**Background**

Small chip, sensor and research fabs burn photoresist off their wafers with an oxygen plasma. They need a barrel plasma asher: a floor-standing batch machine, loaded by hand, that runs a timed cycle unattended. The vacuum pump stands apart and is already on site.

**Goals**

- Strip batches of 25 upright 150 mm wafers in one carrier, with room for a second carrier beside or behind it.
- With one carrier, clear 1 micron of resist from at least 40 wafers an hour.
- Reach 0.05 mbar within two minutes with a 40 m³/h pump, hold about 1 mbar, and vent within four minutes.
- Only clean, non-metallic surfaces may touch the wafers.
- The operator can watch the plasma safely, and opens the vented door with one hand and under 50 N.

**Constraints**

- At most 600 mm wide, 1,050 mm deep with handle and ports, and 1,850 mm high; at most 200 kg without the pump.
- 230 V single phase on a 25 A fuse, which also feeds the pump (up to 16 A). No cooling water.
- RF at 13.56 MHz.
- Services at the rear: KF40 pump port; oxygen, a second process gas and nitrogen at 1 bar gauge on 1/4 inch male face seals; air at 5 bar on 6 mm tube.
- Front panels of 19 inch width (482.6 mm); the control panel's fixing holes are 465.1 mm apart.
- Opening the door or taking off a removable cover cuts the RF. There is an emergency stop. Loss of air shuts off every gas line and the pump line.
- 30 machines a year. A middle-priced product: cost matters, but not ahead of uptime.

The designer's answer:

**What the brief loads onto the machine**

Three demands set the sizes. The first is two carriers of 150 mm wafers. The second is atmospheric pressure on a door wide enough to pass them: on a seal of 452 mm mean diameter, 1 bar presses with 16 kN. The third is the 25 A fuse. The pump may take 16 A and the controls take 0.7 A, so about 8 A is left for RF. A stock air-cooled 600 W generator draws 6 A, which makes 22.7 A in all. One of twice the power would need about 12 A and overload the fuse.

**Two carriers side by side, not in line**

In line, a second carrier lengthens the chamber by about 150 mm. The matching network sits behind the chamber, and its motors end 642 mm from the frame's front. They would move to 792 mm in an 800 mm frame, with no room for plugs or a rear fan. Side by side, two 176 mm carriers need 352 mm of width, and the 19 inch panels already demand 485 mm between the posts. So the width is nearly free.

**A metal barrel with the electrode inside**

A quartz barrel with outside electrodes would also fit. It loses because the glass carries the vacuum and still needs an earthed screen around it, and because its wafers stand in the discharge itself, unless it too gets a cage. An aluminium barrel is vessel, screen and RF return in one.

Inside it hangs an octagonal cage of 2.5 mm 5052 sheet with 21 mm holes, 366 x 256 x 192 mm. The plasma burns between cage and barrel, and the wafers stand inside, where oxygen radicals reach them through the holes. The cage's lower corners lie 192 mm from the barrel's axis. A 425 mm bore leaves 20 mm there, and 15 mm remain to the rear plate. The volume is 33 litres.

The carrier is fused from quartz. Two runners bridge the floor's holes, and a bar under their ends stops on the cage's front edge.

**A door that the air holds shut**

Clamps would add handling for nothing, since the vacuum brings 16 kN. Two magnets hold the vented door with about 40 N, while two switch plungers push back with 10 N. The hinge slots let the door move 1.3 mm, so it lies flat on its uncompressed seal and is then drawn home. The seal's 5.3 mm cord in a 4.1 mm groove is squeezed 23%.

The door plate is 25 mm of 6061. As a simply supported disc it sags 0.16 mm at 1 bar, and about 0.2 mm with its window opening. At 15 mm thickness the plain disc would sag 0.75 mm, and the sunk-in window would leave only 5 mm of metal under its seat.

The 84 mm view passes 10 mm of quartz, a polycarbonate disc against ultraviolet and a perforated steel screen against RF. The handle stands on phenolic spacers, away from the plate's heat.

**Matching a load that moves**

The plasma's resistance changes with gas and pressure, so a fixed network would reflect power. Two motor-driven air capacitors, a fixed one of 220 pF and a coil match 1.1 to 20 ohm. Into 1.1 ohm, 600 W drives 23 A, and the series capacitor sees about 6.4 kV peak. Its gaps are 4 mm; at roughly 3 kV/mm, 2 mm gaps would flash over. The load capacitor sees only 245 V peak (600 W in 50 ohm), so its gaps are 0.6 mm. The vanes are silvered brass, laser-cut and soldered onto rods and shafts.

The match box is screwed straight to the chamber, for a short, wide return path.

**Gas, vacuum and heat**

Each process gas passes a filter, a flow controller and a bellows valve. Nitrogen passes a 1 mm orifice at about 14 litres a minute, so 33 litres fill in 2.4 minutes. Springs shut all gas valves and the main vacuum valve; air only opens them. A throttle under the main valve holds the pressure.

The evacuated hose lifts the pump elbow with about 165 N. A strut takes this to the frame, because the 1.2 mm service panel would bend.

Without water, two fans blow up round the barrel. They carry off about 12 W/K, so 550 W warm the walls by 46 K, to about 70 °C. Two thermostats stop the RF at 90 °C.

**Two frames, one on the other**

The frame is 25 mm square S235 tube with 2 mm walls, split at 1,120 mm. The electrics plate and gas panel are wired and piped on the bench, then lowered into the open rack before the cabinet is bolted on with six M6 bolts. In a single tall frame, the welded plate that carries the barrel's fans would block the electrics' way in from above.

**Making thirty a year**

Thirty sets don't pay for moulds or dies. Covers, panels and brackets are laser-cut and mostly folded; only the louvred side covers go to the turret punch, which forms their louvres. Frames are sawn and welded. The barrel is rolled from 5083 plate, welded, stress-relieved and turned, and the end plates are milled. The sealing face and its grooves are cut after welding, since welding would warp them.

The generator, flow controllers, gauges, motors, switchgear, hose, clamps and seals are bought.

**Order of assembly**

Weld and coat the frames. Fit the electrics, the gas panel and then the cabinet. Complete the chamber with electrode and match on the bench and slide it in from the front. Clamp on the valves, then tighten the slotted valve bracket, so that it doesn't strain the joints. Add hose, gauges, pipes, bay guard, generator, service panel, cards and looms. Boat, door and covers come last.

**Check against the brief**

- Batch: met. One 25-wafer carrier, and room for a second: two take 352 mm of the cage's 361 mm inside.
- 40 wafers an hour: to be tested. At an expected 0.05 to 0.1 micron a minute, a cycle takes 16 to 26 minutes, or 58 to 94 wafers an hour.
- Pump-down: to be tested. The ideal time is 33 L / 11 L/s x ln 20,000 = 30 s; with the line, about a minute is expected. Holding 1 mbar is to be tested too.
- Venting: 2.4 minutes by calculation; to be tested.
- Wafer contact: met; quartz only.
- Viewing: screen and filter are fitted; RF and ultraviolet leakage are to be tested.
- Door force: about 40 N at most from the magnets; to be tested with a sticky seal.
- Size: met. 543 of 600 mm over the louvres, 920 of 1,050 mm from handle to pump port, 1,668 of 1,850 mm over the screw heads.
- Mass: estimated at 155 kg, and up to 175 kg when the pieces are summed. Both are under 200 kg; to be weighed.
- Supply: met at 22.7 of 25 A. No water: met.
- RF frequency: met at 13.56 MHz. Rear services: met, with a KF40 port, three 1/4 inch male face seals and a 6 mm air coupling.
- Panels: met for the width, and for the hole span on the control strip. Row heights and module screws are our own, so standard rack modules don't fit those rows.
- RF cut-off: met for the door and the seven removable covers. The service panel and front panels are screwed on and have no switches. But they unscrew as the covers do, so here the brief is missed: before release, each of these eight needs a plunger switch in the stop loops. Room for the switches is still to be worked out.
- Emergency stop: met; it drops the contactors of generator and pump.
- Loss of air: met while the gas valves' rings are greased. Springs then leave 240 N on the main valve's seat and 86 N on each gas valve's. Dry rings would drag 98 N of the gas spring's 107 N, so a greasing interval must be set before release.
- Price: not costed; all parts must be priced before release.
- Uptime: not shown; the service lives of bellows, wipers and seals are to be worked out.
- Unattended cycle: a controller card is provided for sequence, timer and watchdog. Its software isn't in the model yet, and must be written and tested.

Two weaknesses remain. The throttle's spindle relies on its disc to share the load when 1 bar stands across it and presses with 123 N. The stress at its screw holes must be worked out, and the spindle thickened if it would yield; then the pair is to be tested. And the machine is tall and narrow-footed, and with the door open a push of roughly 200 N at the top may tip it, where IEC 61010-1 asks for 250 N. So every machine must be bolted to the floor. Each foot plate has an ear for an M8 stud, which holds it between two nuts with wide washers. Even if the machine's weight didn't help, 250 N at the top would pull each of the two studs on the far side with 250 x 1.67 / 0.51 / 2 = 410 N, and bend its ear with 20 MPa. Studs, nuts, washers and drop-in anchors for concrete, rated for at least 1 kN each, come in the box. The model still lacks both these floor fixings and the eight panel switches.

design.py (build123d, millimetres) builds the pieces and their assembly, and ends with product, the parts list, where each made piece names the folder of its shop programs. Its other words: bodies: what moves as one, the first standing still; joins: how the copies of a body hold; joints: a tree, each at 0 in the pose drawn; stops: copies that meet at the end of a range; followers: pushed along until they touch; springs: their two ends; order: each copy with the way it comes from, and how far; show: about six seconds of the product at work; yearly: how many are made in a year; spec: the ratings, loads, sizes and flows of such a product; drives: what moves each axis; tools: tool points with their payload; harnesses: wires and cables with their ends, holds and runs, cut to length. Part 1 of 8:

FILE: design.py
"""Barrel plasma asher: a 425 mm aluminium barrel with an inner electrode, 600 W at 13.56 MHz, on a 19 inch rack frame."""

import math

from build123d import *


RIGHT, LEFT, BACK, FRONT, UP, DOWN = (1, 0, 0), (-1, 0, 0), (0, 1, 0), (0, -1, 0), (0, 0, 1), (0, 0, -1)
SIDES = (-1, 1)
PITCH = {3: 0.5, 4: 0.7, 5: 0.8, 6: 1, 8: 1.25, 10: 1.5}  # ISO metric coarse
CLEAR = {3: 3.4, 4: 4.5, 5: 5.5, 6: 6.6, 8: 9}
CLINCH_HOLE = {3: 4.2, 4: 5.4, 5: 6.4, 6: 8.7}
THREAD = {3: 8, 4: 10, 5: 11, 8: 15}  # usual depth of a blind thread
COUNTERBORE = {4: (8, 4.5), 5: (10, 7), 6: (11, 6.5)}  # diameter and depth for socket heads
RELIEF = {4: (3, 1.3), 8: (6, 2.5)}  # diameter and width of a thread's relief
RING_GROOVE = (2.7, 1.5)  # width and depth for an O-ring of cord 2 in a face
SEAL_MOUTH = 0.8  # a cone of 60 degrees widens the mouth of a bore by this, to lead an O-ring in

# Frames
WIDTH, DEPTH, HEIGHT = 535, 800, 1665
SPLIT_Z = 1120  # the chamber cabinet stands on the rack here
TUBE, TUBE_R = 25, 2
TUBE_WALL = 2
SPAN_X, SPAN_Y = WIDTH - 2 * TUBE, DEPTH - 2 * TUBE
POST_X, POST_Y = (WIDTH - TUBE) / 2, (TUBE / 2, DEPTH - TUBE / 2)
CABINET_H = HEIGHT - SPLIT_Z
LEG_Z, FLOOR_Z = 34, 145
FOOT_PLATE_T, FOOT_D, FOOT_H, FOOT_STUD = 10, 28, 18, 30
FOOT_EAR, FLOOR_STUD_OUT, FLOOR_STUD_HOLE = 32, 20, 12  # M8 studs in the floor hold the ears; the holes leave 2 each way for the anchors' scatter
MID_RAIL_Z = 560  # underside of the rear rail over the service panel
FRAME_BOLT_Y, SOCKET_HOLE = (120, 360, 640), 17  # heads and nuts lie inside the tubes
SLING_HOLE_Y, SLING_HOLE = (155, 670), 10
TRAY_T, TRAY_FLANGE = 2, 20
BEARER_W, BEARER_T, BEARER_Z = 25, 6, (745, 1035)  # flat bars that carry the two inner plates
VALVE_RAIL_Y = 410  # front face of the rail that carries the valves
SADDLE_Y, SADDLE_W, SADDLE_T = 215, 200, 5
LUG_L, LUG_W, LUG_T = 22, 30, 6

# Covers
COVER_T, COVER_FLANGE = 1.2, 18
COVER_GAP, COVER_SINK = 2, 1
PAN_GAP = 0.2  # between the flanges at a folded corner
COVER_SCREW_IN = 18  # from the corner of the opening
TAB, TAB_T = 30, 5
SWITCH_TAB_L, COVER_SWITCH_IN = 76, 62
COVER_HOLE = 10  # under its head, a screw floats 1.5 each way for the welded frame's tolerance
PEG_D, PEG_HOLE, PEG_L, PEG_PROUD, PEG_X = 6, 6.1, 14, 8, 250
REST_D, REST_HOLE, REST_IN = 12, 6, 60  # pads and the pegs' collars carry the upright covers at the height of their screws
PULL_W, PULL_H, PULL_DEEP, PULL_Y = 70, 36, 20, 290  # recessed pull in the top cover
LOUVRE_L, LOUVRE_W, LOUVRE_H, LOUVRE_PITCH = 75, 15, 5, (180, 75)
LOUVRE_Z = 953  # lower lip of the middle row
VENT_SLOT, VENT_PITCH = 5, 9
FAN, FAN_T, FAN_HOLES, FAN_BORE, FAN_Z = 120, 25, 105, 115.6, 1500
FAN_PLUG_L = 18  # its leads end in a Micro-Fit housing on its frame
BARREL_FAN_X, FAN_PLATE_Z = 130, 1140  # two fans blow up round the barrel: 12 W/K, so 550 W warm the walls to about 70 C
FAN_PLATE_W, FAN_PLATE_D, FAN_PLATE_T = 400, SADDLE_Y - 1.5 * TUBE, 2
FAN_PLATE_Y, FAN_TIE_Y = TUBE + FAN_PLATE_D / 2, 160

# Front panels (IEC 60297, 19 inch)
PANEL_W, RACK_HOLES = 482.6, 465.1
PANEL_T, PANEL_Y, SEAM = 2.5, 22, 0.8  # PANEL_Y: their backs
RACK_ANGLE, RACK_T, RACK_Z = 20, 3, (147, 1093)
SPARE_HOLE_Z = (153, 403)
MODULE_Z, ROW_H, STRIP_H = 409, 301, 82
MODULE_MID, PLAIN_MID = MODULE_Z + ROW_H / 2, MODULE_Z + 1.5 * ROW_H
STRIP_MID = MODULE_Z + 2 * ROW_H + STRIP_H / 2
SLOT = PANEL_W / 7  # a module is one or two slots wide
WIDE_X, NARROW_X, BLANK_X = (-2.5 * SLOT, 1.5 * SLOT), (-SLOT, 0), 3 * SLOT
PANEL_SCREW_IN, STRIP_SCREW_Z = 7.5, 18
STRIP_NUT_Z = [STRIP_MID + s * STRIP_SCREW_Z for s in SIDES]
BAR_W, BAR_T = 25, 5
STOP_X, STOP_DISC = 182, 60
BUTTON_X, BUTTON_Z = -181, (15, -15)
STRIP_NOTCH_X = 188
CARD_SCREW_Z = 117
CARRIER_H, CARRIER_D, CARRIER_T, CARRIER_OFF = 245, 130, 1.5, 11
CARD_L, CARD_W, BOARD_T, BOARD_HOLE_IN, CARD_Y, STANDOFF_L = 160, 100, 1.6, 5, 70, 10  # Eurocards
CARD_STAY = (32, 0)  # a fifth screw takes the push of the plugs
PLUG_PITCH, PLUG_GAP = 3.5, 2.6  # pluggable terminal blocks
CARD_PLUGS = {  # along each card's rear edge, from the top down, with their poles
    "Match card": {"load motor": 6, "load sensor": 3, "tune motor": 6, "tune sensor": 3, "detector": 3, "bus": 7},
    "Interface card": {"pilot 1": 2, "pilot 2": 2, "pilot 3": 2, "pilot 4": 2, "air": 3, "flow 1": 4, "flow 2": 4, "bus": 7, "bus on": 7},
    "Controller card": {"supply": 4, "loop": 4, "generator": 7, "serial": 3, "bus": 7, "bus on": 7},
    "Vacuum card": {"atmosphere": 3, "left fan": 2, "right fan": 2, "gauge": 3, "fan": 2, "throttle motor": 4, "throttle sensor": 3, "bus": 7},
}

# Chamber: places on its faces are (x, height over the axis)
AXIS_Z = SPLIT_Z + CABINET_H / 2
BORE, CHAMBER_L = 425, 235
BARREL_T, BARREL_SEAT, BARREL_PLAY, BARREL_LEAD, REAR_SPIGOT = 6, 8, 0.4, 1, 5  # the rolled shell is turned to these sizes
BARREL_D = BORE + 2 * BARREL_T
PLATE_W, PLATE_H, PLATE_R = 482, 492, 3
PLATE_T, REAR_T = 20, 20
BARREL_Y = PLATE_T - BARREL_SEAT
BARREL_L = CHAMBER_L + REAR_SPIGOT - BARREL_Y
REAR_Y = CHAMBER_L + REAR_T
SEAL_ID, SEAL_CORD = 447, 5.3
GROOVE_FLOOR, GROOVE_DEPTH, GROOVE_ANGLE, GROOVE_ENTRY = 9.5, 4.1, 60, 10  # a dovetail, with a hole for its cutter and for lifting the ring
GROOVE_R, GROOVE_MOUTH = (SEAL_ID + SEAL_CORD) / 2, GROOVE_FLOOR - 2 * GROOVE_DEPTH / math.tan(math.radians(GROOVE_ANGLE))
MESH_D, MESH_CORD = 435, 3.5
MESH_FLOOR, MESH_DEPTH, MESH_ANGLE, MESH_ENTRY = 6, 2.4, 60, 7  # the RF gasket's dovetail
MESH_MOUTH = MESH_FLOOR - 2 * MESH_DEPTH / math.tan(math.radians(MESH_ANGLE))
MOUNT_SCREWS = [(-232, -164), (-232, 164), (232, -206), (232, 206)]
DOOR_PINS, DOOR_PIN_L, DOOR_PIN_THREAD, PIN_HOLE = [(200, -200), (200, 200)], 15, 8, 13
SWITCH_THREAD = (12, 1)  # M12 x 1
CATCHES = [(228, -133), (228, 133)]
MAGNET_D, MAGNET_SEAT, MAGNET_H, MAGNET_SKIN = 20, 20.2, 10, 1.5  # N42H: the two pull about 40 N against 10 N of the switches
GAS_PORT, PORT_D = (-174, 0), 8
GAUGE_PORT = (174, 0)
EXHAUST, EXHAUST_D, EXHAUST_Y, EXHAUST_SCREW_X = (0, -178), 38, 5, 28
EXHAUST_WALL, EXHAUST_PLATE_T, EXHAUST_HOLE, EXHAUST_PITCH = 2, 3, 16, 42
EXHAUST_L = CHAMBER_L - EXHAUST_Y - 2 * EXHAUST_PLATE_T
EXHAUST_BORE = EXHAUST_D - 2 * EXHAUST_WALL
STUB_L, STUB_SEAT, STUB_PLAY, STUB_WALL = 30, 5, 0.1, 2
BOX_SCREWS = [(x, h) for h in (60, 160) for x in (-100, 100)]
THERMOSTATS, THERMOSTAT_SCREW, THERMOSTAT_H = [(120, -110), (40, 15)], 12, 20  # in series; the second lies under the match box, toward the feedthrough
CHAMBER_EARTH, EARTH_THREAD = (-120, -110), 12

# Electrode and its feedthrough
CAGE_W, CAGE_H, CAGE_L, CAGE_T = 366, 256, 192, 2.5
CAGE_FLOOR, CAGE_SIDE = 274, 57  # the octagon's level and upright faces
CAGE_Y, CAGE_Z = 124, 1386
CAGE_HOLE, CAGE_PITCH, CAGE_ROW = 21, 37, 36
SLOPE_PITCH = 32  # no hole runs through a bend
SLOPE_RUN, SLOPE_RISE = (CAGE_W - CAGE_FLOOR) / 2, (CAGE_H - CAGE_SIDE) / 2
CHANNEL_W, CHANNEL_H, CHANNEL_T = 12, 11, 2
ROD_D, ROD_Y, FEED = 12, 19, (0, 157)
ROD_Z = AXIS_Z + FEED[1]
BLOCK_W, BLOCK_T, CAP_H, CLAMP_GAP, BLOCK_SCREW_X = 38, 15, 10, 1, 13
BLOCK_H = ROD_Z - CAGE_Z - CAGE_H / 2  # to the rod's axis
BLOCK_Y = (CAGE_L - BLOCK_T) / 2
PILLAR_D, PILLAR_L, PILLAR_AT, SHOE_D, SHOE_R, SHOE_THREAD = 13, 16, (-16, -86), 16, 10, 6
STUD_D, COLLAR_D, COLLAR_T, STUD_NOSE = 10, 22, 5, 12
INSULATOR_D, INSULATOR_T, INSULATOR_NECK, INSULATOR_HOLE, INSULATOR_OUT = 30, 6, 16, 16.5, 20
COLLAR_RING, FEED_RING, FEED_CORD = 13, 21, 2
INSULATOR_BORE, COLLAR_RECESS, FEED_WASHER_T, FEED_SPRING_H, VENT_D = 10.4, 17.4, 2, 1.3, 1.5
COLLAR_Y = CHAMBER_L - INSULATOR_T
ROD_L = COLLAR_Y - COLLAR_T - ROD_Y

# Door
PAN_W, PAN_H, PAN_D, PAN_T, DOOR_T = 490, 495, 34, 1.5, 48
LEAF_W, LEAF_H, LEAF_T = 486, PAN_H - 2 * PAN_T, 25
LEAF_CHAMFER = 7.5  # clears the front plate as the door swings
PAN_SCREW_X, PAN_SCREW_Y = 170, 20.5
HINGE_X, HINGE_Y, HINGE_Z = -236, 10, (-240, -198, 198, 240)
HINGE_L, HINGE_H, HINGE_T, HINGE_TAIL, HINGE_SCREWS = 44, 12, 16, 5, (12.5, 26)
HINGE_PIN, HINGE_PIN_L, HINGE_SEAT, HINGE_FREE = 5, 55, 5.02, 5.1
HINGE_LUGS = [s * sum(HINGE_Z[2:]) / 2 for s in SIDES]
HINGE_FLOAT = 1.3  # the door lies flat on its unsqueezed seal, and the vacuum draws it home
THRUST_D, THRUST_T, THRUST_BORE, THRUST_PLAY = 10, 1, 5.3, 0.05
NOTCH_L, NOTCH_W, NOTCH_R = LEAF_W / 2 + HINGE_X - HINGE_TAIL + HINGE_L + 4, HINGE_H + 2 * (THRUST_T + THRUST_PLAY), 3.5
CORNER_NOTCH_W = LEAF_H / 2 - HINGE_Z[-1] + NOTCH_W / 2
DOOR_SWING = 91
BUFFER, BUFFER_L, BUFFER_THREAD = 20, 490, 7  # a bar backs the pan where it meets the post
BUFFER_X = BUFFER / 2 + PAN_T - PAN_W / 2
BUFFER_SCREWS = [(BUFFER_X, z) for z in (*HINGE_LUGS, -170, 170)]
VIEW_D, VIEW_CHAMFER = 84, 6
WINDOW_D, WINDOW_SEAT, WINDOW_T, WINDOW_RING, WINDOW_CORD, WINDOW_GROOVE = 110, 111, 10, 92, 3, (4, 2.3)
RETAINER_D, RETAINER_T, RETAINER_PCD, CUSHION_T, CUSHION_SEAT = 140, 17, 126, 1, 0.8
SCREEN_T, SCREEN_HOLE, SCREEN_PITCH = 1, 4.5, (7, 9.5)
UV_FILTER_D, UV_FILTER_T, UV_FILTER_SEAT = 96, 3, (97, 3.2)  # polycarbonate behind the screen stops the plasma's light under 390 nm
HANDLE_X, HANDLE_L, HANDLE_W, HANDLE_H, HANDLE_BAR = 224, 186, 12, 37, 10
HANDLE_SCREWS = [(HANDLE_X, s * (HANDLE_L - HANDLE_W) / 2) for s in SIDES]
STRIKE_L, STRIKE_W, STRIKE_T, STRIKE_SINK, STRIKE_SCREW, STRIKE_POCKET = 50, 14, 3, 0.2, 16, (66, 16)

# Four-rail quartz boat (wafer slots 150, SEMI M1 wafers)
WAFER_D, WAFER_T, WAFER_FLAT = 150, 0.675, 57.5
BOAT_L, BOAT_SLOTS, BOAT_PITCH, BOAT_FIRST, BOAT_SLOT = 143, 25, 4.76, 14.53, 1.8
BOAT_END_T, BOAT_ROD, BOAT_CORE, BOAT_FLARE, BOAT_AXIS = 5, 16, 8, 1.3, 102
BOAT_RODS = [(-30, 0), (30, 0), (-90, 1), (90, 1)]  # degrees from below, and play between slot bottom and wafer
RUNNER_X, RUNNER_W, RUNNER_H = 38, 8, 10  # the runners bridge the floor's holes, and a bar under their ends stops on its front edge
RUNNER_L, BOAT_STOP_L = (CAGE_L + BOAT_L) / 2 + RUNNER_W, 2 * RUNNER_X + RUNNER_W
BOAT_END, BOAT_END_R = [(43, RUNNER_H - BOAT_AXIS), (88, -4), (88, 9), (70, 9), (70, -15), (40, -55)], 5  # its right half; two boats stand side by side between the electrode's slopes
FORK_HOLE, FORK_AT = 8, [(s * 22, -81) for s in SIDES]  # the prongs of a pick-up fork carry the hot boat
WAFER_Z = CAGE_Z - CAGE_H / 2 + CAGE_T + BOAT_AXIS

# Matching network
BOX_W, BOX_D, BOX_H, BOX_T, BOX_Z, BOX_LIP, BOX_SCREW_IN = 316, 317, 203, 2, 1430, 22, 13
BOX_Y, BOX_BACK = REAR_Y + BOX_D / 2, REAR_Y + BOX_D
LID_SCREW_X, LID_SCREW_Y = 100, 80
CAP_X, CAP_Y, CAP_AXIS = 90, 412, 60  # load capacitor on the left, tune capacitor on the right
CAP_Z = BOX_Z + BOX_T + CAP_AXIS
CHEEK_W, CHEEK_T, CHEEK_TOP, CHEEK_GAP, CHEEK_SCREW_X = 120, 10, 18, 194, 35
CHEEK_FRONT = CAP_Y - CHEEK_GAP / 2 - CHEEK_T
VANE_T, VANE_R, VANE_HUB = 1, 45, 9
COIL_Y = 356  # the load capacitor's vanes lie under the coil, close to their earthed wiper
STACKS = [(16, 3.2, COIL_Y), (16, 10, CAP_Y)]  # rotor vanes, their pitch and their middle. Load: 32 gaps of 0.6 at 245 V peak, 60 to 1370 pF; tune: 32 gaps of 4 at 6.4 kV peak, 35 to 230 pF
STATOR_W, STATOR_H, STATOR_DROP, STATOR_EYE, STATOR_ROD, STATOR_AT = 114, 46, 2, 13, 8, (50, -22)
STATOR_END, STATOR_SEAT, STATOR_PROUD = 6, 6.1, 0.1  # the rods' ends pass through the cheeks, so strap and washers are clamped metal to metal
STATOR_REACH = CHEEK_GAP / 2 + CHEEK_T + STATOR_PROUD
ROTOR_D, JOURNAL, ROTOR_TAIL, ROTOR_FLAT = 10, 6, 16, (12, 0.5)
CHEEK_THREAD, STATOR_THREAD, SOLDER_GAP = 16, 11, 0.1
BUSH_D, BUSH_L, BUSH_FLANGE, BUSH_SEAT = 10, 10, (14, 2), 9.97  # 0.3% of strain in the cheek; the rotor's shoulder shuts the flange in
ROTOR_BODY = CHEEK_GAP - 2 * BUSH_FLANGE[1] - 0.2
COUPLING_D, COUPLING_L, COUPLING_BORE, COUPLING_Y, HUB_L = 22, 38, 6.02, BOX_BACK - 48, 11  # an Oldham coupling: it takes 1 of offset and 1.5 degrees
DOG_W, DOG_H, DOG_ANGLE, DOG_PLAY, COUPLING_FLOAT = 5, 3, 45, 0.05, 0.3
SLIDER_L = COUPLING_L - 2 * (HUB_L + COUPLING_FLOAT)
FLAG_R, FLAG_T, FLAG_SCREW = 27, 1.5, 6.5  # its two edges pass the sensor at the ends of the travel
SENSOR_D, SENSOR_HOLE, SENSOR_L, SENSOR_GAP, SENSOR_R = 8, 8.3, 30, 1, 22
WIPER_T, WIPER_W, WIPER_DROP, WIPER_PRESS = 0.8, 16, 35, 0.6  # 5 N on a silvered contact that carries 17 A into 2 ohm
CHEEK_WASHER_T, CHEEK_SPRING_H = 0.8, 0.45  # a disc spring keeps 200 N on wiper and strap, 4 MPa on the cheek
STRAP_T, STRAP_W, STRAP_HOLES = 1, 16, (25, 14)
STRAP_Y = CHEEK_FRONT - WIPER_T - STRAP_T  # the feedthrough stud ends here
COIL_TUBE, COIL_WALL, COIL_TURNS, COIL_PITCH, COIL_LEG = 6, 1, 6.5, 10.5, 86  # 2.5 microhenry: it tunes out up to 150 ohm; the unlit chamber has 105 to 130
COIL_R = CAP_X - STATOR_AT[0]
COIL_END = COIL_PITCH * COIL_TURNS / 2
COIL_LUG, COIL_LUG_FOOT, COIL_SEAT, COIL_SOCKET, COIL_SCREW = (16, 12, 31), 7, 12, 6.2, 18
FIXED_D, FIXED_H = 30, 24  # with 220 pF beside the load capacitor, loads of 1.1 to 20 ohm are matched
FIXED_AT, EARTH_STRAP_AT = (-COIL_R, CAP_Y + STATOR_REACH + STRAP_HOLES[0]), (-CAP_X, CHEEK_FRONT - WIPER_T - STRAP_HOLES[1])
CHEEK_FEET = [(s * CAP_X + x, CAP_Y + y) for s in SIDES for x in (-CHEEK_SCREW_X, CHEEK_SCREW_X) for y in (-(CHEEK_GAP + CHEEK_T) / 2, (CHEEK_GAP + CHEEK_T) / 2)]
JACK_Z, DETECTOR_Z, DETECTOR, BOX_SOCKET = 1500, 1560, (70, 50), (60, 1560)
DETECTOR_IN, DETECTOR_OUT, DETECTOR_PLUG = (20, -16), (-20, -16), (30, 0)
DETECTOR_TRIMMERS, TRIMMER_HOLE = [(12, 18), (-12, 18)], 5
GEAR_MOTOR_OFF, GEAR_MOTOR_PCD, GEAR_MOTOR_L = 7, 31, 70.3
GEAR_MOTOR_SCREWS = [(GEAR_MOTOR_PCD / 2 * math.cos(math.radians(a)), GEAR_MOTOR_PCD / 2 * math.sin(math.radians(a)) - GEAR_MOTOR_OFF) for a in (30, 150, 210, 330)]
LACING_W, LACING_D, LACING_H, LACING_FOOT, LACING_Z = 256, 135, 20, 24, 1550  # a bar behind the box carries its cables
LACING_SCREWS, LACING_TIES = [(s * 141, LACING_Z) for s in SIDES], {"bar left": -70, "bar middle": -5, "bar right": 95}
N_THREAD, N_PITCH, N_JACK_L = 15.88, 1.058, 18  # type N, 5/8-24

# Vacuum line (ISO 2861 KF flanges: outside, recess, tube, bore)
KF = {16: (30, 17.2, 20, 16), 40: (55, 41.2, 44.5, 40)}
KF_ARM, KF_WEB, KF_TAPER = {16: 40, 40: 65}, 3.9, math.tan(math.radians(15))
STUB_Y, EXHAUST_Z = REAR_Y + STUB_L, AXIS_Z + EXHAUST[1]
LINE_Y, TEE_Y = STUB_Y + KF_WEB + KF_ARM[40], STUB_Y + KF_WEB + KF_ARM[16]
VALVE_Z = EXHAUST_Z - KF_ARM[40]
THROTTLE_L, THROTTLE_D, THROTTLE_MID, THROTTLE_FLAT, THROTTLE_SCREW = 80, 80, 36, 35, 14
THROTTLE_Z = VALVE_Z - KF_WEB - THROTTLE_L / 2
SPINDLE_D, SPINDLE_END, SPINDLE_RINGS, DISC_D, DISC_T, DISC_SCREW = 8, 65, (22.6, 26.6), 39.6, 1.5, 10
SPINDLE_BORE, SPINDLE_JOURNAL, BUSH_FLOOR, SEAL_LEAD, SPINDLE_BEARING, BEARING_RELIEF = 8.1, 7, 27, 9.4, (16, 5), (13, 0.3)  # bearing 688
SPINDLE_SEAT, SPINDLE_TAIL = SPINDLE_D + 0.005, SPINDLE_D - 0.02  # the bearing slips over the tail and is pressed on the seat (k5)
YOKE_L, YOKE_W, YOKE_BACK, BRACKET_T = 58, 42, 30, 3
HOME_X, HOME_R, HOME_HUB, HOME_BORE, HOME_T = 49, 16, 18, 8.02, 8  # its finger faces the sensor when the throttle is shut
STEPPER_HOLES = 31  # NEMA 17
VALVE_BOLT_X, KEY_HOLE = (-58, -88), 10
BRACKET_SLOT, BRACKET_HOLE, BRACKET_WASHER_T = 12, 10, 2  # the bracket follows the clamped valves by 3.5 in depth and 2.5 across and in height
HOSE_L, GAUGE_L, VACUUM_SWITCH_D, VACUUM_SWITCH_L = 500, 115, 36, 80
HOSE_Z = THROTTLE_Z - THROTTLE_L / 2 - KF_WEB - HOSE_L
ELBOW_END = 50  # from the hose's axis to the weld
PUMP_Z, PUMP_PIPE_Y, PUMP_PORT_Y = HOSE_Z - KF_WEB - KF_ARM[40], LINE_Y + ELBOW_END, 835
PUMP_PIPE_D, PUMP_PIPE_WALL, PUMP_PIPE_L = 44.45, 2, PUMP_PORT_Y - PUMP_PIPE_Y - STUB_L  # tube of 1 3/4 inch
PUMP_PLATE, PUMP_PLATE_T, PUMP_PLATE_HOLES = 90, 5, 70
STRUT_Y, STRUT_Z = VALVE_RAIL_Y + TUBE / 2, PUMP_Z + PUMP_PIPE_D / 2  # the hose's vacuum lifts the elbow with 165 N; the strut takes 195 N back to the valve rail
STRUT_PLATE, STRUT_PLATE_T, U_BOLT_D, U_BOLT_LEG, U_BOLT_THREAD = (76, 36), 5, 6, 40, 22
STRUT_L, U_BOLT_R = SPLIT_Z - TUBE - STRUT_Z - STRUT_PLATE_T, (PUMP_PIPE_D + U_BOLT_D) / 2
U_BOLT_LEGS = [(s * U_BOLT_R, 0) for s in SIDES]

# Angle valve: air lifts the poppet, a spring seats it. Heights are over its lower flange
VALVE_D, VALVE_ROOM, VALVE_NECK, VALVE_SEAT, VALVE_TOP, VALVE_STROKE = 90, 64, 26, 40, 100, 16
VALVE_PCD, VALVE_THREAD, SPIGOT_H, SPIGOT_PLAY, BREATHER_D = 80, 16, 2, 0.1, 3
POPPET_D, POPPET_T, POPPET_HUB, POPPET_H, POPPET_RECESS = 53, 8, 16, 36, (48.8, 2.3)  # 1010 mm2 stay open round it
KEEPER_D, KEEPER_T, KEEPER_THREAD = (37.5, 43.2), 2, 9  # the groove's mouth is 2.8, 93% of the cord
POPPET_FLATS, STEM_FLATS, PISTON_FLATS = (46, 4), (8, 8), (27, 10)  # across and long: spanners hold these, so the bellows is never twisted
BELLOWS_D, BELLOWS_BORE, BELLOWS_FLANGE_T, BELLOWS_FREE = 32, 20, 4, 48
WELD_LIP_H, WELD_LIP_NECK, WELD_LIP_UNDERCUT = 2, 1.6, 1.5
BELLOWS_Z = VALVE_SEAT + POPPET_T + WELD_LIP_H
BELLOWS_L = VALVE_TOP - SPIGOT_H - WELD_LIP_H - BELLOWS_Z
BONNET_Z, BONNET_H, BONNET_RECESS, BONNET_PORT = VALVE_TOP + BELLOWS_FLANGE_T, 34, (40, 7), (18, 16)  # the port: radius and height of its corner
STEM_D, STEM_PLAY, STEM_NOSES, STEM_GLAND, STEM_BUSH, STEM_BUSH_SEAT = 10, 0.05, (12, 20), (13.5, 2.7), (16, 10), 15.96
PISTON_BORE, PISTON_PLAY, PISTON_T, PISTON_BOSS, PISTON_GROOVE, PISTON_THREAD = 50, 0.3, 14, 30, 4, 22
CYLINDER_Z, CYLINDER_D, CYLINDER_FOOT, CYLINDER_ROOF = BONNET_Z + BONNET_H, 60, 8, 6
PISTON_Z = CYLINDER_Z + SPIGOT_H + 1
STEM_L = PISTON_Z - VALVE_SEAT - POPPET_H
SPRING_D, SPRING_WIRE, SPRING_COILS, SPRING_FREE, SPRING_L = 40, 4, 6, 90, 60  # 9.3 N/mm: 280 N shut, of which 240 N reach the seat; 430 N open
SPRING_Z = PISTON_Z + PISTON_T
SPRING_SCREWS = [(0, s * 38) for s in SIDES]  # they keep the spring shut in when the actuator is off, and let out its 29 of preload over 32 of thread
CYLINDER_DEEP = SPRING_Z + SPRING_L - CYLINDER_Z
SEAT_RING, BODY_RING, STEM_RING, CYLINDER_RING, PISTON_RING = (42, 3), (67, 2), (10, 2), (55, 2), (45, 3)  # O-rings: bore and cord

# Gas panel (face seal 1/4, 9/16-18)
INNER_W, INNER_H, INNER_T, INNER_FLANGE, INNER_SCREW = 482, 330, 2, 30, 20
INNER_Z = sum(BEARER_Z) / 2
GAS_PANEL_Y, GAS_X = 620, (-200, -145, -90)  # oxygen, second gas, nitrogen vent
SEAL_THREAD, SEAL_PITCH, GAS_TUBE, GAS_WALL, GAS_BORE, GASKET_T, GLAND_L, PIPE_R = 14.29, 1.411, 6.35, 0.9, 4.6, 0.7, 28, 20
MFC_L, MFC_AXIS, MFC_SCREWS = 124, 12.7, [(-34.5, -9), (34.5, 9)]
GAS_VALVE_L, GAS_VALVE_SCREWS = 64, [(-9, -9), (9, 9)]
MFC_W, MFC_H, FILTER_L, FILTER_Z = 28.5, 128, 84, 680
GAS_Y, GLAND_REACH = GAS_PANEL_Y + MFC_AXIS, GASKET_T + GLAND_L
MFC_Z = FILTER_Z + FILTER_L / 2 + 2 * GLAND_REACH + MFC_L / 2
GAS_VALVE_Z = MFC_Z + MFC_L / 2 + 2 * GLAND_REACH + GAS_VALVE_L / 2
MFC_FEET = [(x + across, MFC_Z + along) for x in GAS_X[:2] for along, across in MFC_SCREWS]
GAS_VALVE_FEET = [(x + across, GAS_VALVE_Z + along) for x in GAS_X for along, across in GAS_VALVE_SCREWS]
MANIFOLD, MANIFOLD_L, MANIFOLD_BORE, NIPPLE_L, ADAPTER_L = 16, 140, 8, 28, 20
MANIFOLD_CAP, MANIFOLD_SPIGOT = (12, 2), 10
MANIFOLD_REACH = MANIFOLD / 2 + 9  # to the ends of its tube stubs, on which the orbital welder's head clamps
MANIFOLD_INLETS, MANIFOLD_OUTLET = [(x - GAS_X[1], 0) for x in GAS_X], [(GAS_PORT[0] - GAS_X[1], 0)]
MANIFOLD_Z = GAS_VALVE_Z + GAS_VALVE_L / 2 + GLAND_REACH + MANIFOLD_REACH
ORIFICE_D, ORIFICE_SEAL = 1, 13  # the gasket at the vent valve's inlet passes 14 slm at 1 bar: the chamber is vented in three minutes
OUTLET_Y, FEED_PIPE_Y = GAS_Y + MANIFOLD_REACH + NIPPLE_L, 734
PILOT_AT, PILOT_PITCH, PILOT_SCREW = (90, 900), 18, 46
AIR_PORT, AIR_THREAD, TRANSMITTER_L = (-30, 10), (9.73, 0.907), 52  # G1/8

# Gas valve, sealed by a bellows: air lifts its tip, a spring seats it. Heights are over the gas panel
GAS_BLOCK, GAS_BLOCK_H, GAS_FOOT_THREAD, GAS_SCREWS, SEAL_RELIEF = 32, 38, 8, (24, 30), (12.2, 2.5)
GAS_ROOM, GAS_SEAT, GAS_SEAT_D, GAS_OUTLET, GAS_OVERRUN, GAS_STROKE = 20, 17, 5.4, 7.3, 1.3, 2  # bores that meet run so far past each other's axis
TIP_D, TIP_NOSE, TIP_H, TIP_STUD, TIP_THREAD, GAS_STUD, GAS_STUD_THREAD = 8, 3, 4, 10, 11, 6, 7
GAS_STEM_D, GAS_STEM_L, GAS_STEM_HEAD = 8, 23, 2
GAS_STEM_FLATS, GAS_PISTON_FLATS = (11, 3), (14, 6)  # across and long: the piston is tightened against the stem's head before both go into the body
GAS_BELLOWS_D, GAS_BELLOWS_BORE, GAS_BELLOWS_FREE = 16, 9, 10
GAS_STEM_Z = GAS_SEAT + TIP_H + GAS_STEM_HEAD
GAS_BELLOWS_L = GAS_BLOCK_H - SPIGOT_H - GAS_STEM_Z - 2 * WELD_LIP_H
ACTUATOR_D, ACTUATOR_BORE, ACTUATOR_ROOF, ACTUATOR_NECK, AIR_WAY = 46, 30.3, 4, (16, 15), 2  # the three sliding rings are squeezed 12%; in PFPE grease they drag 21 N (35 N under air), dry 98 N
GAS_BONNET_H, GAS_BONNET_FLOOR, GAS_BREATHER_Z, SKIRT_H = 12, 3, 5, 8  # the bonnet and the piston have a skirt each in the cylinder
GAS_ROD_L, GAS_AIR_END, GAS_PISTON_BOSS, ROD_RING_IN = 15, 12.5, 16, 4.5
QUILL_BORE, QUILL_L, QUILL_WAY = 10.5, 12, 4
GAS_SPRING_D, GAS_SPRING_WIRE, GAS_SPRING_COILS, GAS_SPRING_FREE, GAS_SPRING_L = 22, 2, 4, 39, 18  # 5.1 N/mm: 107 N shut, of which 86 N (13 MPa) reach the seat; 117 N open
GAS_PISTON_Z, GAS_CYLINDER_Z = GAS_STEM_Z + GAS_STEM_L, GAS_BLOCK_H + GAS_BONNET_H
GAS_SPRING_Z = GAS_PISTON_Z + GAS_ROD_L + SKIRT_H
GAS_PISTON_L = GAS_ROD_L + SKIRT_H + GAS_SPRING_L - GAS_STROKE + QUILL_L
GAS_CYLINDER_DEEP = GAS_SPRING_Z + GAS_SPRING_L - GAS_CYLINDER_Z
GAS_CYLINDER_L, QUILL_END = GAS_CYLINDER_DEEP + ACTUATOR_ROOF + ACTUATOR_NECK[1], GAS_CYLINDER_DEEP + QUILL_L + 1
GAS_BODY_RING, SKIRT_RING, QUILL_RING = (23, 2), (25, 3), (7, 2)  # O-rings: bore and cord

# Service panel: places are (x, z)
SERVICE_Y = DEPTH - COVER_SINK - COVER_T  # its inner face
INLET_Z, BULKHEAD_IN, BULKHEAD_OUT = 490, 22, 28
AIR_INLET, DATA_SOCKET, ISOLATOR, MAINS_INLET, PUMP_SOCKET = (90, 490), (-145, 410), (150, 410), (150, 290), (70, 410)
SOCKET_D = {AIR_INLET: 14, DATA_SOCKET: 16, ISOLATOR: 22, MAINS_INLET: 32, PUMP_SOCKET: 25}
SERVICE_VENT = (-40, 260)

# Centre lines of the gas pipes
INLET_PATH = [(SERVICE_Y - BULKHEAD_IN - GAS_Y, 0), (0, 0), (0, FILTER_Z - FILTER_L / 2 - GLAND_REACH - INLET_Z)]
FEED_PATH = [(OUTLET_Y + GLAND_REACH - FEED_PIPE_Y, 0), (0, 0), (0, AXIS_Z - MANIFOLD_Z), (STUB_Y + KF_WEB + ADAPTER_L - FEED_PIPE_Y, AXIS_Z - MANIFOLD_Z)]
VENT_PIPE_L = MFC_L + 2 * GLAND_REACH

# Electrics (IEC 60715 rail 35 x 7.5)
ELECTRICS_Y, RAIL_L, RAIL_Z, RAIL_SCREW_X = 170, 360, (930, 760), (-150, 0, 150)
# A rail device: width, height, depth, nose, shoulder, and its tiers of clamps (height over the rail, the upper clamps from the left, the lower ones)
BREAKER = (35.6, 85, 68, 45, 44, [(22, "2 4", "1 3")])
CONTACTOR = (45, 85, 97, 45, 68, [(22, "1 3 5", "2 4 6"), (48, "13 21 33 A1", "14 22 34 A2")])
SAFETY_RELAY = (22.5, 100, 115, 66, 95, [(40, "A1 13 23 33", "A2 14 24 34"), (60, "S33 S11 S21", "S34 S12 S22")])
SUPPLY = (40, 125, 113, 110, 100, [(35, "L N PE", "0Va 0Vb 24Va 24Vb")])
TERMINAL, FEED_TERMINAL, SUPPLY_BLOCK = [(w, 47.7, 42, 31, 31.5, [(18, *clamps)]) for w, *clamps in ((6.2, "a", "b"), (8.2, "a", "b"), (24.8, "1 2 3 4", "5 6 7 8"))]
END_STOP, TIER_STEP = (9.5, 45, 30, 25, 20, [(11, "a", "b")]), 9
DEVICE_X, TERMINAL_X = -150, -24  # where each row begins
COMB_L, COMB_H, COMB_T, COMB_PIN, COMB_OFF = 105, 14, 10, (4, 10, 1.5), 10  # the comb busbar under the breakers, and its height over the rail
DUCT_Z, DUCT_W, DUCT_H, DUCT_PITCH, DUCT_SLOT = (1032, 828), 40, 80, 12.4, 8
SIDE_DUCT_X, SIDE_DUCT_L, SIDE_DUCT_SCREWS = 202, DUCT_Z[0] - DUCT_Z[1] + DUCT_W, (-60, 60)  # it joins the two
TRUNK_L, TRUNK_H, TRUNK_SCREWS, TRUNK_Y = 280, 60, (-110, 110), 395  # ducts on the upper bearers lead the two looms to the rear
LOOM_POSTS = [(1, 588), (1, 195), (-1, 150), (-1, 725)]  # side and y
POST_TIE_Z, SADDLE_REACH, SADDLE_H = (1180, 1310, 1440, 1570), 11, 6.5  # a tie saddle's screw stands under its bridge
TIE_BASE, TIE_BASE_H, STRIP_TIE_X = 19, 5, (-110, -20, 120)
EAR_X, EAR_W, EAR_H, STRIP_PLUG = 155, 30, 32, (50, 85, 1068)  # the control strip's lead is tied to an ear of the electrics plate
BRIDGE_W, BRIDGE_SLOT = 8, (7, 3)  # two slots in a sheet leave a bridge for a tie of 3.6
# Bridges: place in the sheet, and the angle of the loom over them
PLATE_TIES = {"left low": (-195, 792, 90), "left middle": (-195, 885, 90), "left fork": (-195, 980, 90), "left top": (-195, 1040, 90),
              "right low": (109, 792, 90), "right middle": (109, 865, 90), "right top": (109, 995, 90), "ear": (EAR_X, 1072, 0)}
GAS_PANEL_TIES = {"flow": (-15, 745, 90), "pilots": (40, 745, 90), "air supply": (PILOT_AT[0], 745, 90), "valve air": (117, 1035, 90), "pilot tubes": (25, 990, 0)}
ROOF_TIES = {"gas front": (-65, 400, 90), "gas middle": (-12, 470, 0), "gas rear": (40, 525, 90),
             "link front": (-80, 270, 0), "link corner": (-145, 335, 90), "link middle": (-145, 430, 90), "link side": (-145, 545, 90), "link rear": (-145, 660, 90)}
COAX_D, COAX_CLIP_Z, CLIP_T, CLIP_REACH = 10.3, (770, 900, 1030), 0.8, 13
MAINS_D, MAINS_X = {"pump": COAX_D, "feed": 12, "generator": COAX_D}, {"pump": 135, "feed": 165, "generator": 195}  # the three mains cables lie side by side
TONGUE_X, TONGUE_W, TONGUE_H, TONGUE_CLIP_Z = 172, 96, 95, 642  # clips on a tongue of the electrics plate take their pull off the terminals
ROOF_CLIP_Y = {"pump": (300, 450, 600), "feed": (300, 450, 600), "generator": (300, 450)}
EARTH_STUD, INLET_EARTH, EARTH_WASHER_D, EARTH_WASHER_T, EARTH_NUT_H = (-210, 760), (200, 290), 11, 0.7, 5.2
BLADE_W, BLADE_T, BLADE_L, BLADE_Z, BLADE_TAB = 6.3, 0.8, 10, 3, 8  # DIN 46244 blade
BLADE_IN, BOND_LOOP, FRAME_BOND_Y = (110, 40), 180, (125, 480)  # a cover comes away far enough to unplug its lead
XH_PITCH, XH_H, D_SUB_H = 2.5, 7, 6  # sockets of bought units
PILOT_SOCKET, STEPPER_SOCKET = (0, -18, 50), (21.15, 0, -33)
M8_SOCKET_L, M12_SOCKET_L, M12_TAIL = 7, 13, 6.5
SWITCH_BUSH, SWITCH_PRESSED, SWITCH_TRAVEL = 22, 22.8, 3  # each switch is set in its thread, and locked by a nut
SWITCH_SCREWS = (30, 9)  # between the two terminals of a pole, and between the poles
BUTTON_TABS = {"NC": (2.5, 4), "NO": (2.5, 0), "common": (2.5, -4), "lamp": (6, 0)}  # those on the right; the other pole mirrors them

# Crimp ring terminal M6 of the earth wires, each under a nut of its own
RING_TERMINAL_HOLE = 6.4  # hole in the ring
RING_TERMINAL_B = 12  # ring's outer diameter
RING_TERMINAL_T = 1  # ring thickness
RING_TERMINAL_F = 13  # from the stud's axis to the sleeve
RING_TERMINAL_H = 13.5  # sleeve length
RING_TERMINAL_BARREL = 5.6  # barrel's outer diameter; its bore is BARREL - 2 T
RING_TERMINAL_BARRELL = 6.2  # barrel length
RING_TERMINAL_SLEEVE = 6.7  # sleeve diameter before crimping

# RF generator
GEN_X, GEN_Y, GEN_W, GEN_H, GEN_FOOT, GEN_VISOR, GEN_SKIN = 50, 62, 272, 192, 16, 10, 1.5
GEN_D = 420
GEN_Z = FLOOR_Z + GEN_FOOT + GEN_H / 2
METER_AT, METER, METER_DIAL, METER_RISE = (-45, 44), (94, 57), (81, 39), 6
GEN_LAMPS = [(56, 57), (88, 57), (56, 24), (88, 24)]
GEN_FIXINGS = [(x * 127, z * 72) for z in (1, -1) for x in SIDES]  # of its front: a screw, and three flush studs
GEN_TOGGLES, GEN_DIAL = [(-86, -44), (-47, -44), (-8, -44)], (72, -47)
GEN_JACK, GEN_MAINS, GEN_CONTROL = (-100, 50), (60, -40), (-40, 50)  # on its back
COAX_X = GEN_X + GEN_JACK[0]
STAY_X, STAY_Y, STAY_W, STAY_FOOT, STAY_H = -130, (146, 400), 44, 27, 56
STAY_BOLT, STAY_SCREW = (-16, -8), (10, 44)
STAY_SPACER = (10, GEN_X - GEN_W / 2 - STAY_X)
GEN_STAY_HOLES = [(FLOOR_Z + STAY_SCREW[1] - GEN_Z, GEN_Y - y - STAY_SCREW[0]) for y in STAY_Y]

# Guard over and behind the open bay: it keeps hands from the wiring, and the generator's cables end at its roof
GUARD_W, GUARD_Y, GUARD_FLANGE, GUARD_GAP = 524, 680, 24, 3
GUARD_Z, GUARD_FRONT = MODULE_Z + 2 * PANEL_SCREW_IN - BAR_W / 2, PANEL_Y + BAR_T  # its underside is flush with the lowest panel bar
GUARD_SCREWS = [(k * SLOT, MODULE_Z + 3 * PANEL_SCREW_IN) for k in (-3, 3)]
GUARD_FEET = [(x, GUARD_Y + 14) for x in (-200, 0, 200)]
RF_UNION, RF_UNION_T = (COAX_X, GAS_PANEL_Y - INNER_T - CLIP_T - COAX_D / 2), 3
POWER_SOCKET, CONTROL_SOCKET, CORD_PLUG_L = (201, 559), (-202, 555), 55
GUARD_SOCKET_D = {POWER_SOCKET: SOCKET_D[PUMP_SOCKET], CONTROL_SOCKET: SOCKET_D[DATA_SOCKET], RF_UNION: N_THREAD}


# Features that the pieces share. Each adds to, or cuts from, the part that is being built.

def facing(point, z_dir=UP, x_dir=None):
    """A plane at point. On upright planes y is up, unless x_dir is given."""
    usual = {FRONT: RIGHT, BACK: LEFT, RIGHT: BACK, LEFT: FRONT, UP: RIGHT, DOWN: RIGHT}
    return Plane(point, x_dir or usual[z_dir], z_dir)


def corners(w, h):
    return [(sx * w / 2, sy * h / 2) for sy in SIDES for sx in SIDES]


def ring_of(pcd, count):
    return [(pcd / 2 * math.cos(2 * math.pi * k / count), pcd / 2 * math.sin(2 * math.pi * k / count)) for k in range(count)]


def raised(sketch, z0, z1, on=Plane.XY, mode=Mode.ADD):
    extrude(on.offset(z0) * sketch, amount=z1 - z0, dir=on.z_dir, mode=mode)


def slab(w, h, z0, z1, at=((0, 0),), r=0, on=Plane.XY, mode=Mode.ADD):
    with BuildSketch(mode=Mode.PRIVATE) as outline:
        with Locations(*at):
            RectangleRounded(w, h, r) if r else Rectangle(w, h)
    raised(outline.sketch, z0, z1, on, mode)


def boss(d, z0, z1, at=((0, 0),), on=Plane.XY, mode=Mode.ADD):
    with BuildSketch(mode=Mode.PRIVATE) as outline:
        with Locations(*at):
            Circle(d / 2)
    raised(outline.sketch, z0, z1, on, mode)


def obround(long, wide, z0, z1, at=((0, 0),), angle=0, mode=Mode.ADD, on=Plane.XY):
    with BuildSketch(mode=Mode.PRIVATE) as outline:
        with Locations(*at):
            SlotOverall(long, wide, rotation=angle)
    raised(outline.sketch, z0, z1, on, mode)


def hexagon(flats, z0, z1, mode=Mode.ADD):
    with BuildSketch(mode=Mode.PRIVATE) as outline:
        RegularPolygon(flats / 2, 6, major_radius=False)
    raised(outline.sketch, z0, z1, mode=mode)


def spanner_flats(across, z0, z1):
    """Two flats, square to x."""
    pocket(across, 2 * across, z0, z1, [(s * across, 0) for s in SIDES])


def holes(d, z0, z1, at=((0, 0),), on=Plane.XY):
    boss(d, z0, z1, at, on, Mode.SUBTRACT)


def pocket(w, h, z0, z1, at=((0, 0),), r=0, on=Plane.XY):
    slab(w, h, z0, z1, at, r, on, Mode.SUBTRACT)


def tie_bridges(places, z0, z1, on=Plane.XY):
    """For each (x, y, angle), a slot on both sides of the loom."""
    off = (BRIDGE_W + BRIDGE_SLOT[1]) / 2
    for x, y, angle in places:
        obround(*BRIDGE_SLOT, z0, z1, [(x + s * off, y) if angle else (x, y + s * off) for s in SIDES], angle, Mode.SUBTRACT, on)


def shroud(w, h, high, on):
    """A socket that stands on a bought unit, with its row of contacts."""
    slab(w, h, 0, high, on=on)
    pocket(w - 1.6, h - 1.6, 1, high, on=on)
    slab(w / 2, 1, 1, high - 1, on=on)


def tapped(d, mouth, end, at=((0, 0),), on=Plane.XY):
    """Blind threads from mouth to end, drilled three pitches deeper."""
    holes(d, mouth, end, at, on)
    holes(round(d - PITCH[d], 1), mouth, end + math.copysign(3 * PITCH[d], end - mouth), at, on)


def turned(profile, on=Plane.XY, mode=Mode.ADD):
    """A closed profile of (radius, z), revolved about the plane's normal."""
    with BuildSketch(mode=Mode.PRIVATE) as outline:
        Polygon(*profile, align=None)
    revolve(Plane(on.origin, on.x_dir, -on.y_dir) * outline.sketch, Axis(on.origin, on.z_dir), mode=mode)


def countersunk(d, top, at):
    """Through holes for ISO 10642 heads in a plate from z = 0 to top."""
    head, r = 1.12 * d, CLEAR[d] / 2
    for x, y in at:
        turned([(0, 0), (r, 0), (r, top - head + r), (head, top), (0, top)], facing((x, y, 0)), Mode.SUBTRACT)


def counterbored(d, top, bottom, at):
    """Through holes for socket screws whose heads sink into the face at top."""
    wide, deep = COUNTERBORE[d]
    holes(CLEAR[d], top, bottom, at)
    holes(wide, top, top + math.copysign(deep, bottom - top), at)


def shaft_groove(root, d, z, wide):
    turned([(r / 2, z + s * wide / 2) for r, s in ((root, -1), (d, -1), (d, 1), (root, 1))], mode=Mode.SUBTRACT)


def seal_bore(d, mouth, end):
    r, lead = d / 2, SEAL_MOUTH / math.tan(math.radians(30))
    turned([(0, mouth), (r + SEAL_MOUTH, mouth), (r, mouth + math.copysign(lead, end - mouth)), (r, end), (0, end)], mode=Mode.SUBTRACT)

def threaded_end(d, shoulder, tip):
    """A male thread with its relief and chamfer."""
    (neck, wide), way = RELIEF[d], math.copysign(1, tip - shoulder)
    turned([(0, shoulder), (neck / 2, shoulder), (neck / 2, shoulder + way * wide), (d / 2, shoulder + way * wide), (d / 2, tip - way * (d - neck) / 2), (neck / 2, tip), (0, tip)])


def folded(points, t):
    """Section of bent sheet, inside radius t. The points run along one face; the metal lies to their left."""
    face = [Vector(*p) for p in points]
    ways = [(b - a).normalized() for a, b in zip(face, face[1:])]
    left = [Vector(-w.Y, w.X) for w in ways]
    other = [p + (a + b) * (t / (1 + a.dot(b))) for p, a, b in zip(face, left[:1] + left, left + left[-1:])]
    with BuildSketch(mode=Mode.PRIVATE) as section:
        Polygon(*face, *other[::-1], align=None)
        for k in range(1, len(face) - 1):
            inner, outer = (other[k], face[k]) if ways[k - 1].cross(ways[k]).Z > 0 else (face[k], other[k])
            fillet(section.vertices().sort_by_distance(inner)[0], t)
            fillet(section.vertices().sort_by_distance(outer)[0], 2 * t)
    return section.sketch


def bent(points, t, long, on=Plane.XZ):
    raised(folded(points, t), -long / 2, long / 2, on)


def pan(w, h, deep, t):
    """A sheet with its outer face on z = 0 and four flanges folded down, which meet at their inner corners."""
    for across, along, on in ((w, h, Plane.XZ), (h, w, Plane.YZ)):
        bent([(across / 2, -deep), (across / 2, 0), (-across / 2, 0), (-across / 2, -deep)], t, along - 4 * t, on)
        reach = along / 2 - t - PAN_GAP
        slab(t, deep - 2 * t, -reach, reach, [(s * (across - t) / 2, -deep / 2 - t) for s in SIDES], on=on)


def square_tube(long, mitred=False):
    """Frame tube along z. Mitres leave the long side at +x."""
    slab(TUBE, TUBE, -long / 2, long / 2, r=TUBE_R)
    pocket(TUBE - 2 * TUBE_WALL, TUBE - 2 * TUBE_WALL, -long / 2, long / 2)
    for s in SIDES if mitred else ():
        split(bisect_by=Plane((TUBE / 2, 0, s * long / 2), z_dir=(1, 0, -s)))


def piped(path, d, bore):
    with BuildSketch(mode=Mode.PRIVATE) as section:
        Circle(d / 2)
        Circle(bore / 2, mode=Mode.SUBTRACT)
    sweep(Plane(path @ 0, z_dir=path % 0) * section.sketch, path)


def kf_port(size, long, on=Plane.XY):
    """A KF flange with its face on the plane, and its tube up to long."""
    outside, recess, tube, bore = (d / 2 for d in KF[size])
    turned([(bore, 2.5), (recess, 2.5), (recess, 0), (outside, 0), (outside, 3), (tube, 3 + KF_TAPER * (outside - tube)), (tube, long), (bore, long)], on)


def seal_bead():
    return [(GAS_BORE / 2, 0.4), (3.45, 0.4), (3.85, 0), (4, 0), (4.4, 0.4)]


def male_seal(long, on=Plane.XY):
    """A face seal 1/4 male end with its bead on the plane."""
    turned(seal_bead() + [(6.1, 0.4), (6.1, 4.8), (SEAL_THREAD / 2, 5.8), (SEAL_THREAD / 2, long), (GAS_BORE / 2, long)], on)


# Standard parts. A screw's head bears on z = 0 and its shank points to -z.

def make_socket_screw(d, long):
    head, key = {3: (5.5, 2.5), 4: (7, 3), 5: (8.5, 4), 6: (10, 5)}[d]
    with BuildPart() as screw:
        turned([(0, -long), (d / 2, -long), (d / 2, 0), (head / 2, 0), (head / 2, 0.9 * d), (head / 2 - 0.1 * d, d), (0, d)])
        hexagon(key, 0.45 * d, d, Mode.SUBTRACT)
    return screw.part


def make_pan_screw(d, long):
    head, high = {3: (5.6, 2.4), 4: (8, 3.1), 5: (9.5, 3.7)}[d]
    with BuildPart() as screw:
        boss(head, 0, high)
        fillet(screw.edges().sort_by(Axis.Z)[-1], 0.55 * high)
        boss(d, -long, 0)
        pocket(d, 0.2 * d, 0.45 * high, high)
        pocket(0.2 * d, d, 0.45 * high, high)
    return screw.part


def make_button_screw(d, long):
    head, high, key = {3: (5.7, 1.65, 2), 4: (7.6, 2.2, 2.5)}[d]
    with BuildPart() as screw:
        boss(head, 0, high)
        fillet(screw.edges().sort_by(Axis.Z)[-1], 0.85 * high)
        boss(d, -long, 0)
        hexagon(key, 0.4 * high, high, Mode.SUBTRACT)
    return screw.part


def make_countersunk_screw(d, long):
    with BuildPart() as screw:
        turned([(0, -long), (d / 2, -long), (d / 2, -0.62 * d), (1.12 * d, 0), (0, 0)])
        hexagon({3: 2, 5: 3}[d], -0.4 * d, 0, Mode.SUBTRACT)
    return screw.part


def make_set_screw(d, long):
    with BuildPart() as screw:
        boss(d, -long, 0)
        hexagon(d / 2, -2, 0, Mode.SUBTRACT)
    return screw.part


def make_hex_bolt(d, long):
    flats, high = {5: (8, 3.5), 6: (10, 4), 8: (13, 5.3)}[d]
    with BuildPart() as bolt:
        hexagon(flats, 0, high)
        boss(d, -long, 0)
    return bolt.part


def make_nut(d, flats=None, high=None):
    flats, high = (flats, high) if flats else {4: (7, 3.2), 5: (8, 4.7), 6: (10, 5.2), 8: (13, 6.8), 10: (16, 8.4)}[d]
    with BuildPart() as nut:
        hexagon(flats, 0, high)
        holes(d, 0, high)
    return nut.part


def make_round(d, long, bore=0):
    """A pin, disc, washer or sleeve, standing on z = 0."""
    with BuildPart() as piece:
        boss(d, 0, long)
        if bore:
            holes(bore, 0, long)
    return piece.part


def make_clinch_nut(d):
    body, high = {3: (6.3, 1.5), 4: (7.9, 2), 5: (8.7, 2), 6: (11, 4)}[d]
    with BuildPart() as nut:
        boss(body, 0, high)
        boss(CLINCH_HOLE[d], -0.9, 0)
        holes(d, -0.9, high)
    return nut.part


def make_o_ring(bore, cord):
    with BuildPart() as ring:
        Torus((bore + cord) / 2, cord / 2)
    return ring.part


def make_disc_spring(d, bore, t, high):
    with BuildPart() as spring:
        turned([(d / 2, 0), (d / 2, t), (bore / 2, high), (bore / 2, high - t)])
    return spring.part


def make_vented_screw(d, long):
    with BuildPart() as screw:
        add(make_socket_screw(d, long))
        holes(d / 4, -long, d)
    return screw.part


def make_match_socket():  # M12 x 1, IEC 61076-2-101
    with BuildPart() as socket:
        boss(12, -M12_TAIL, M12_SOCKET_L)
        hexagon(14, 0, 3)
        holes(8.3, 4, M12_SOCKET_L)
    return socket.part


# Frames

def make_leg():
    with BuildPart() as leg:
        square_tube(SPLIT_Z - LEG_Z)
    return leg.part


def make_cross_rail():
    with BuildPart() as rail:
        square_tube(SPAN_X)
    return rail.part


def make_valve_rail():
    bolts = [(THROTTLE_Z - SPLIT_Z + TUBE / 2, x) for x in VALVE_BOLT_X]
    with BuildPart() as rail:
        square_tube(SPAN_X)
        holes(CLEAR[5], -TUBE, 0, bolts, Plane.YZ)
        holes(KEY_HOLE, 0, TUBE, bolts, Plane.YZ)  # the heads lie inside
    return rail.part


def make_bottom_side_rail():
    with BuildPart() as rail:
        square_tube(SPAN_Y)
        holes(PEG_HOLE, 0, TUBE, [(s * PEG_X, 0) for s in SIDES], Plane.ZX)
    return rail.part


def frame_bolt_holes(side):
    """The wall on that side is opened for the key or socket."""
    places = [(y - DEPTH / 2, 0) for y in FRAME_BOLT_Y]
    holes(CLEAR[6], -TUBE, TUBE, places, Plane.ZX)
    holes(SOCKET_HOLE, 0, side * TUBE, places, Plane.ZX)


def make_top_side_rail():
    with BuildPart() as rail:
        square_tube(SPAN_Y)
        frame_bolt_holes(-1)
        holes(SLING_HOLE, -TUBE, TUBE, [(0, y - DEPTH / 2) for y in SLING_HOLE_Y], Plane.YZ)
    return rail.part


def make_cabinet_sill():
    with BuildPart() as rail:
        square_tube(SPAN_Y)
        frame_bolt_holes(1)
    return rail.part


def make_cabinet_side_rail():
    with BuildPart() as rail:
        square_tube(SPAN_Y)
    return rail.part


def make_cabinet_post():
    with BuildPart() as post:
        square_tube(CABINET_H, mitred=True)
    return post.part


def make_cabinet_cross_rail():
    with BuildPart() as rail:
        square_tube(WIDTH, mitred=True)
    return rail.part


def make_foot_plate():
    """Its ear, at -y, is bolted to the floor."""
    with BuildPart() as plate:
        slab(TUBE, TUBE + FOOT_EAR, 0, FOOT_PLATE_T, [(0, -FOOT_EAR / 2)], r=TUBE_R)
        holes(10, 0, FOOT_PLATE_T)  # M10
        holes(FLOOR_STUD_HOLE, 0, FOOT_PLATE_T, [(0, -TUBE / 2 - FLOOR_STUD_OUT)])
    return plate.part


def make_bearer():
    with BuildPart() as bearer:
        slab(SPAN_Y, BEARER_W, -BEARER_T / 2, BEARER_T / 2)
        holes(5, -BEARER_T, BEARER_T, [(y - DEPTH / 2, 0) for y in (ELECTRICS_Y + INNER_SCREW, GAS_PANEL_Y - INNER_SCREW)])  # M5
        holes(4, -BEARER_T, BEARER_T, [(TRUNK_Y + y - DEPTH / 2, 0) for y in TRUNK_SCREWS])  # M4
    return bearer.part
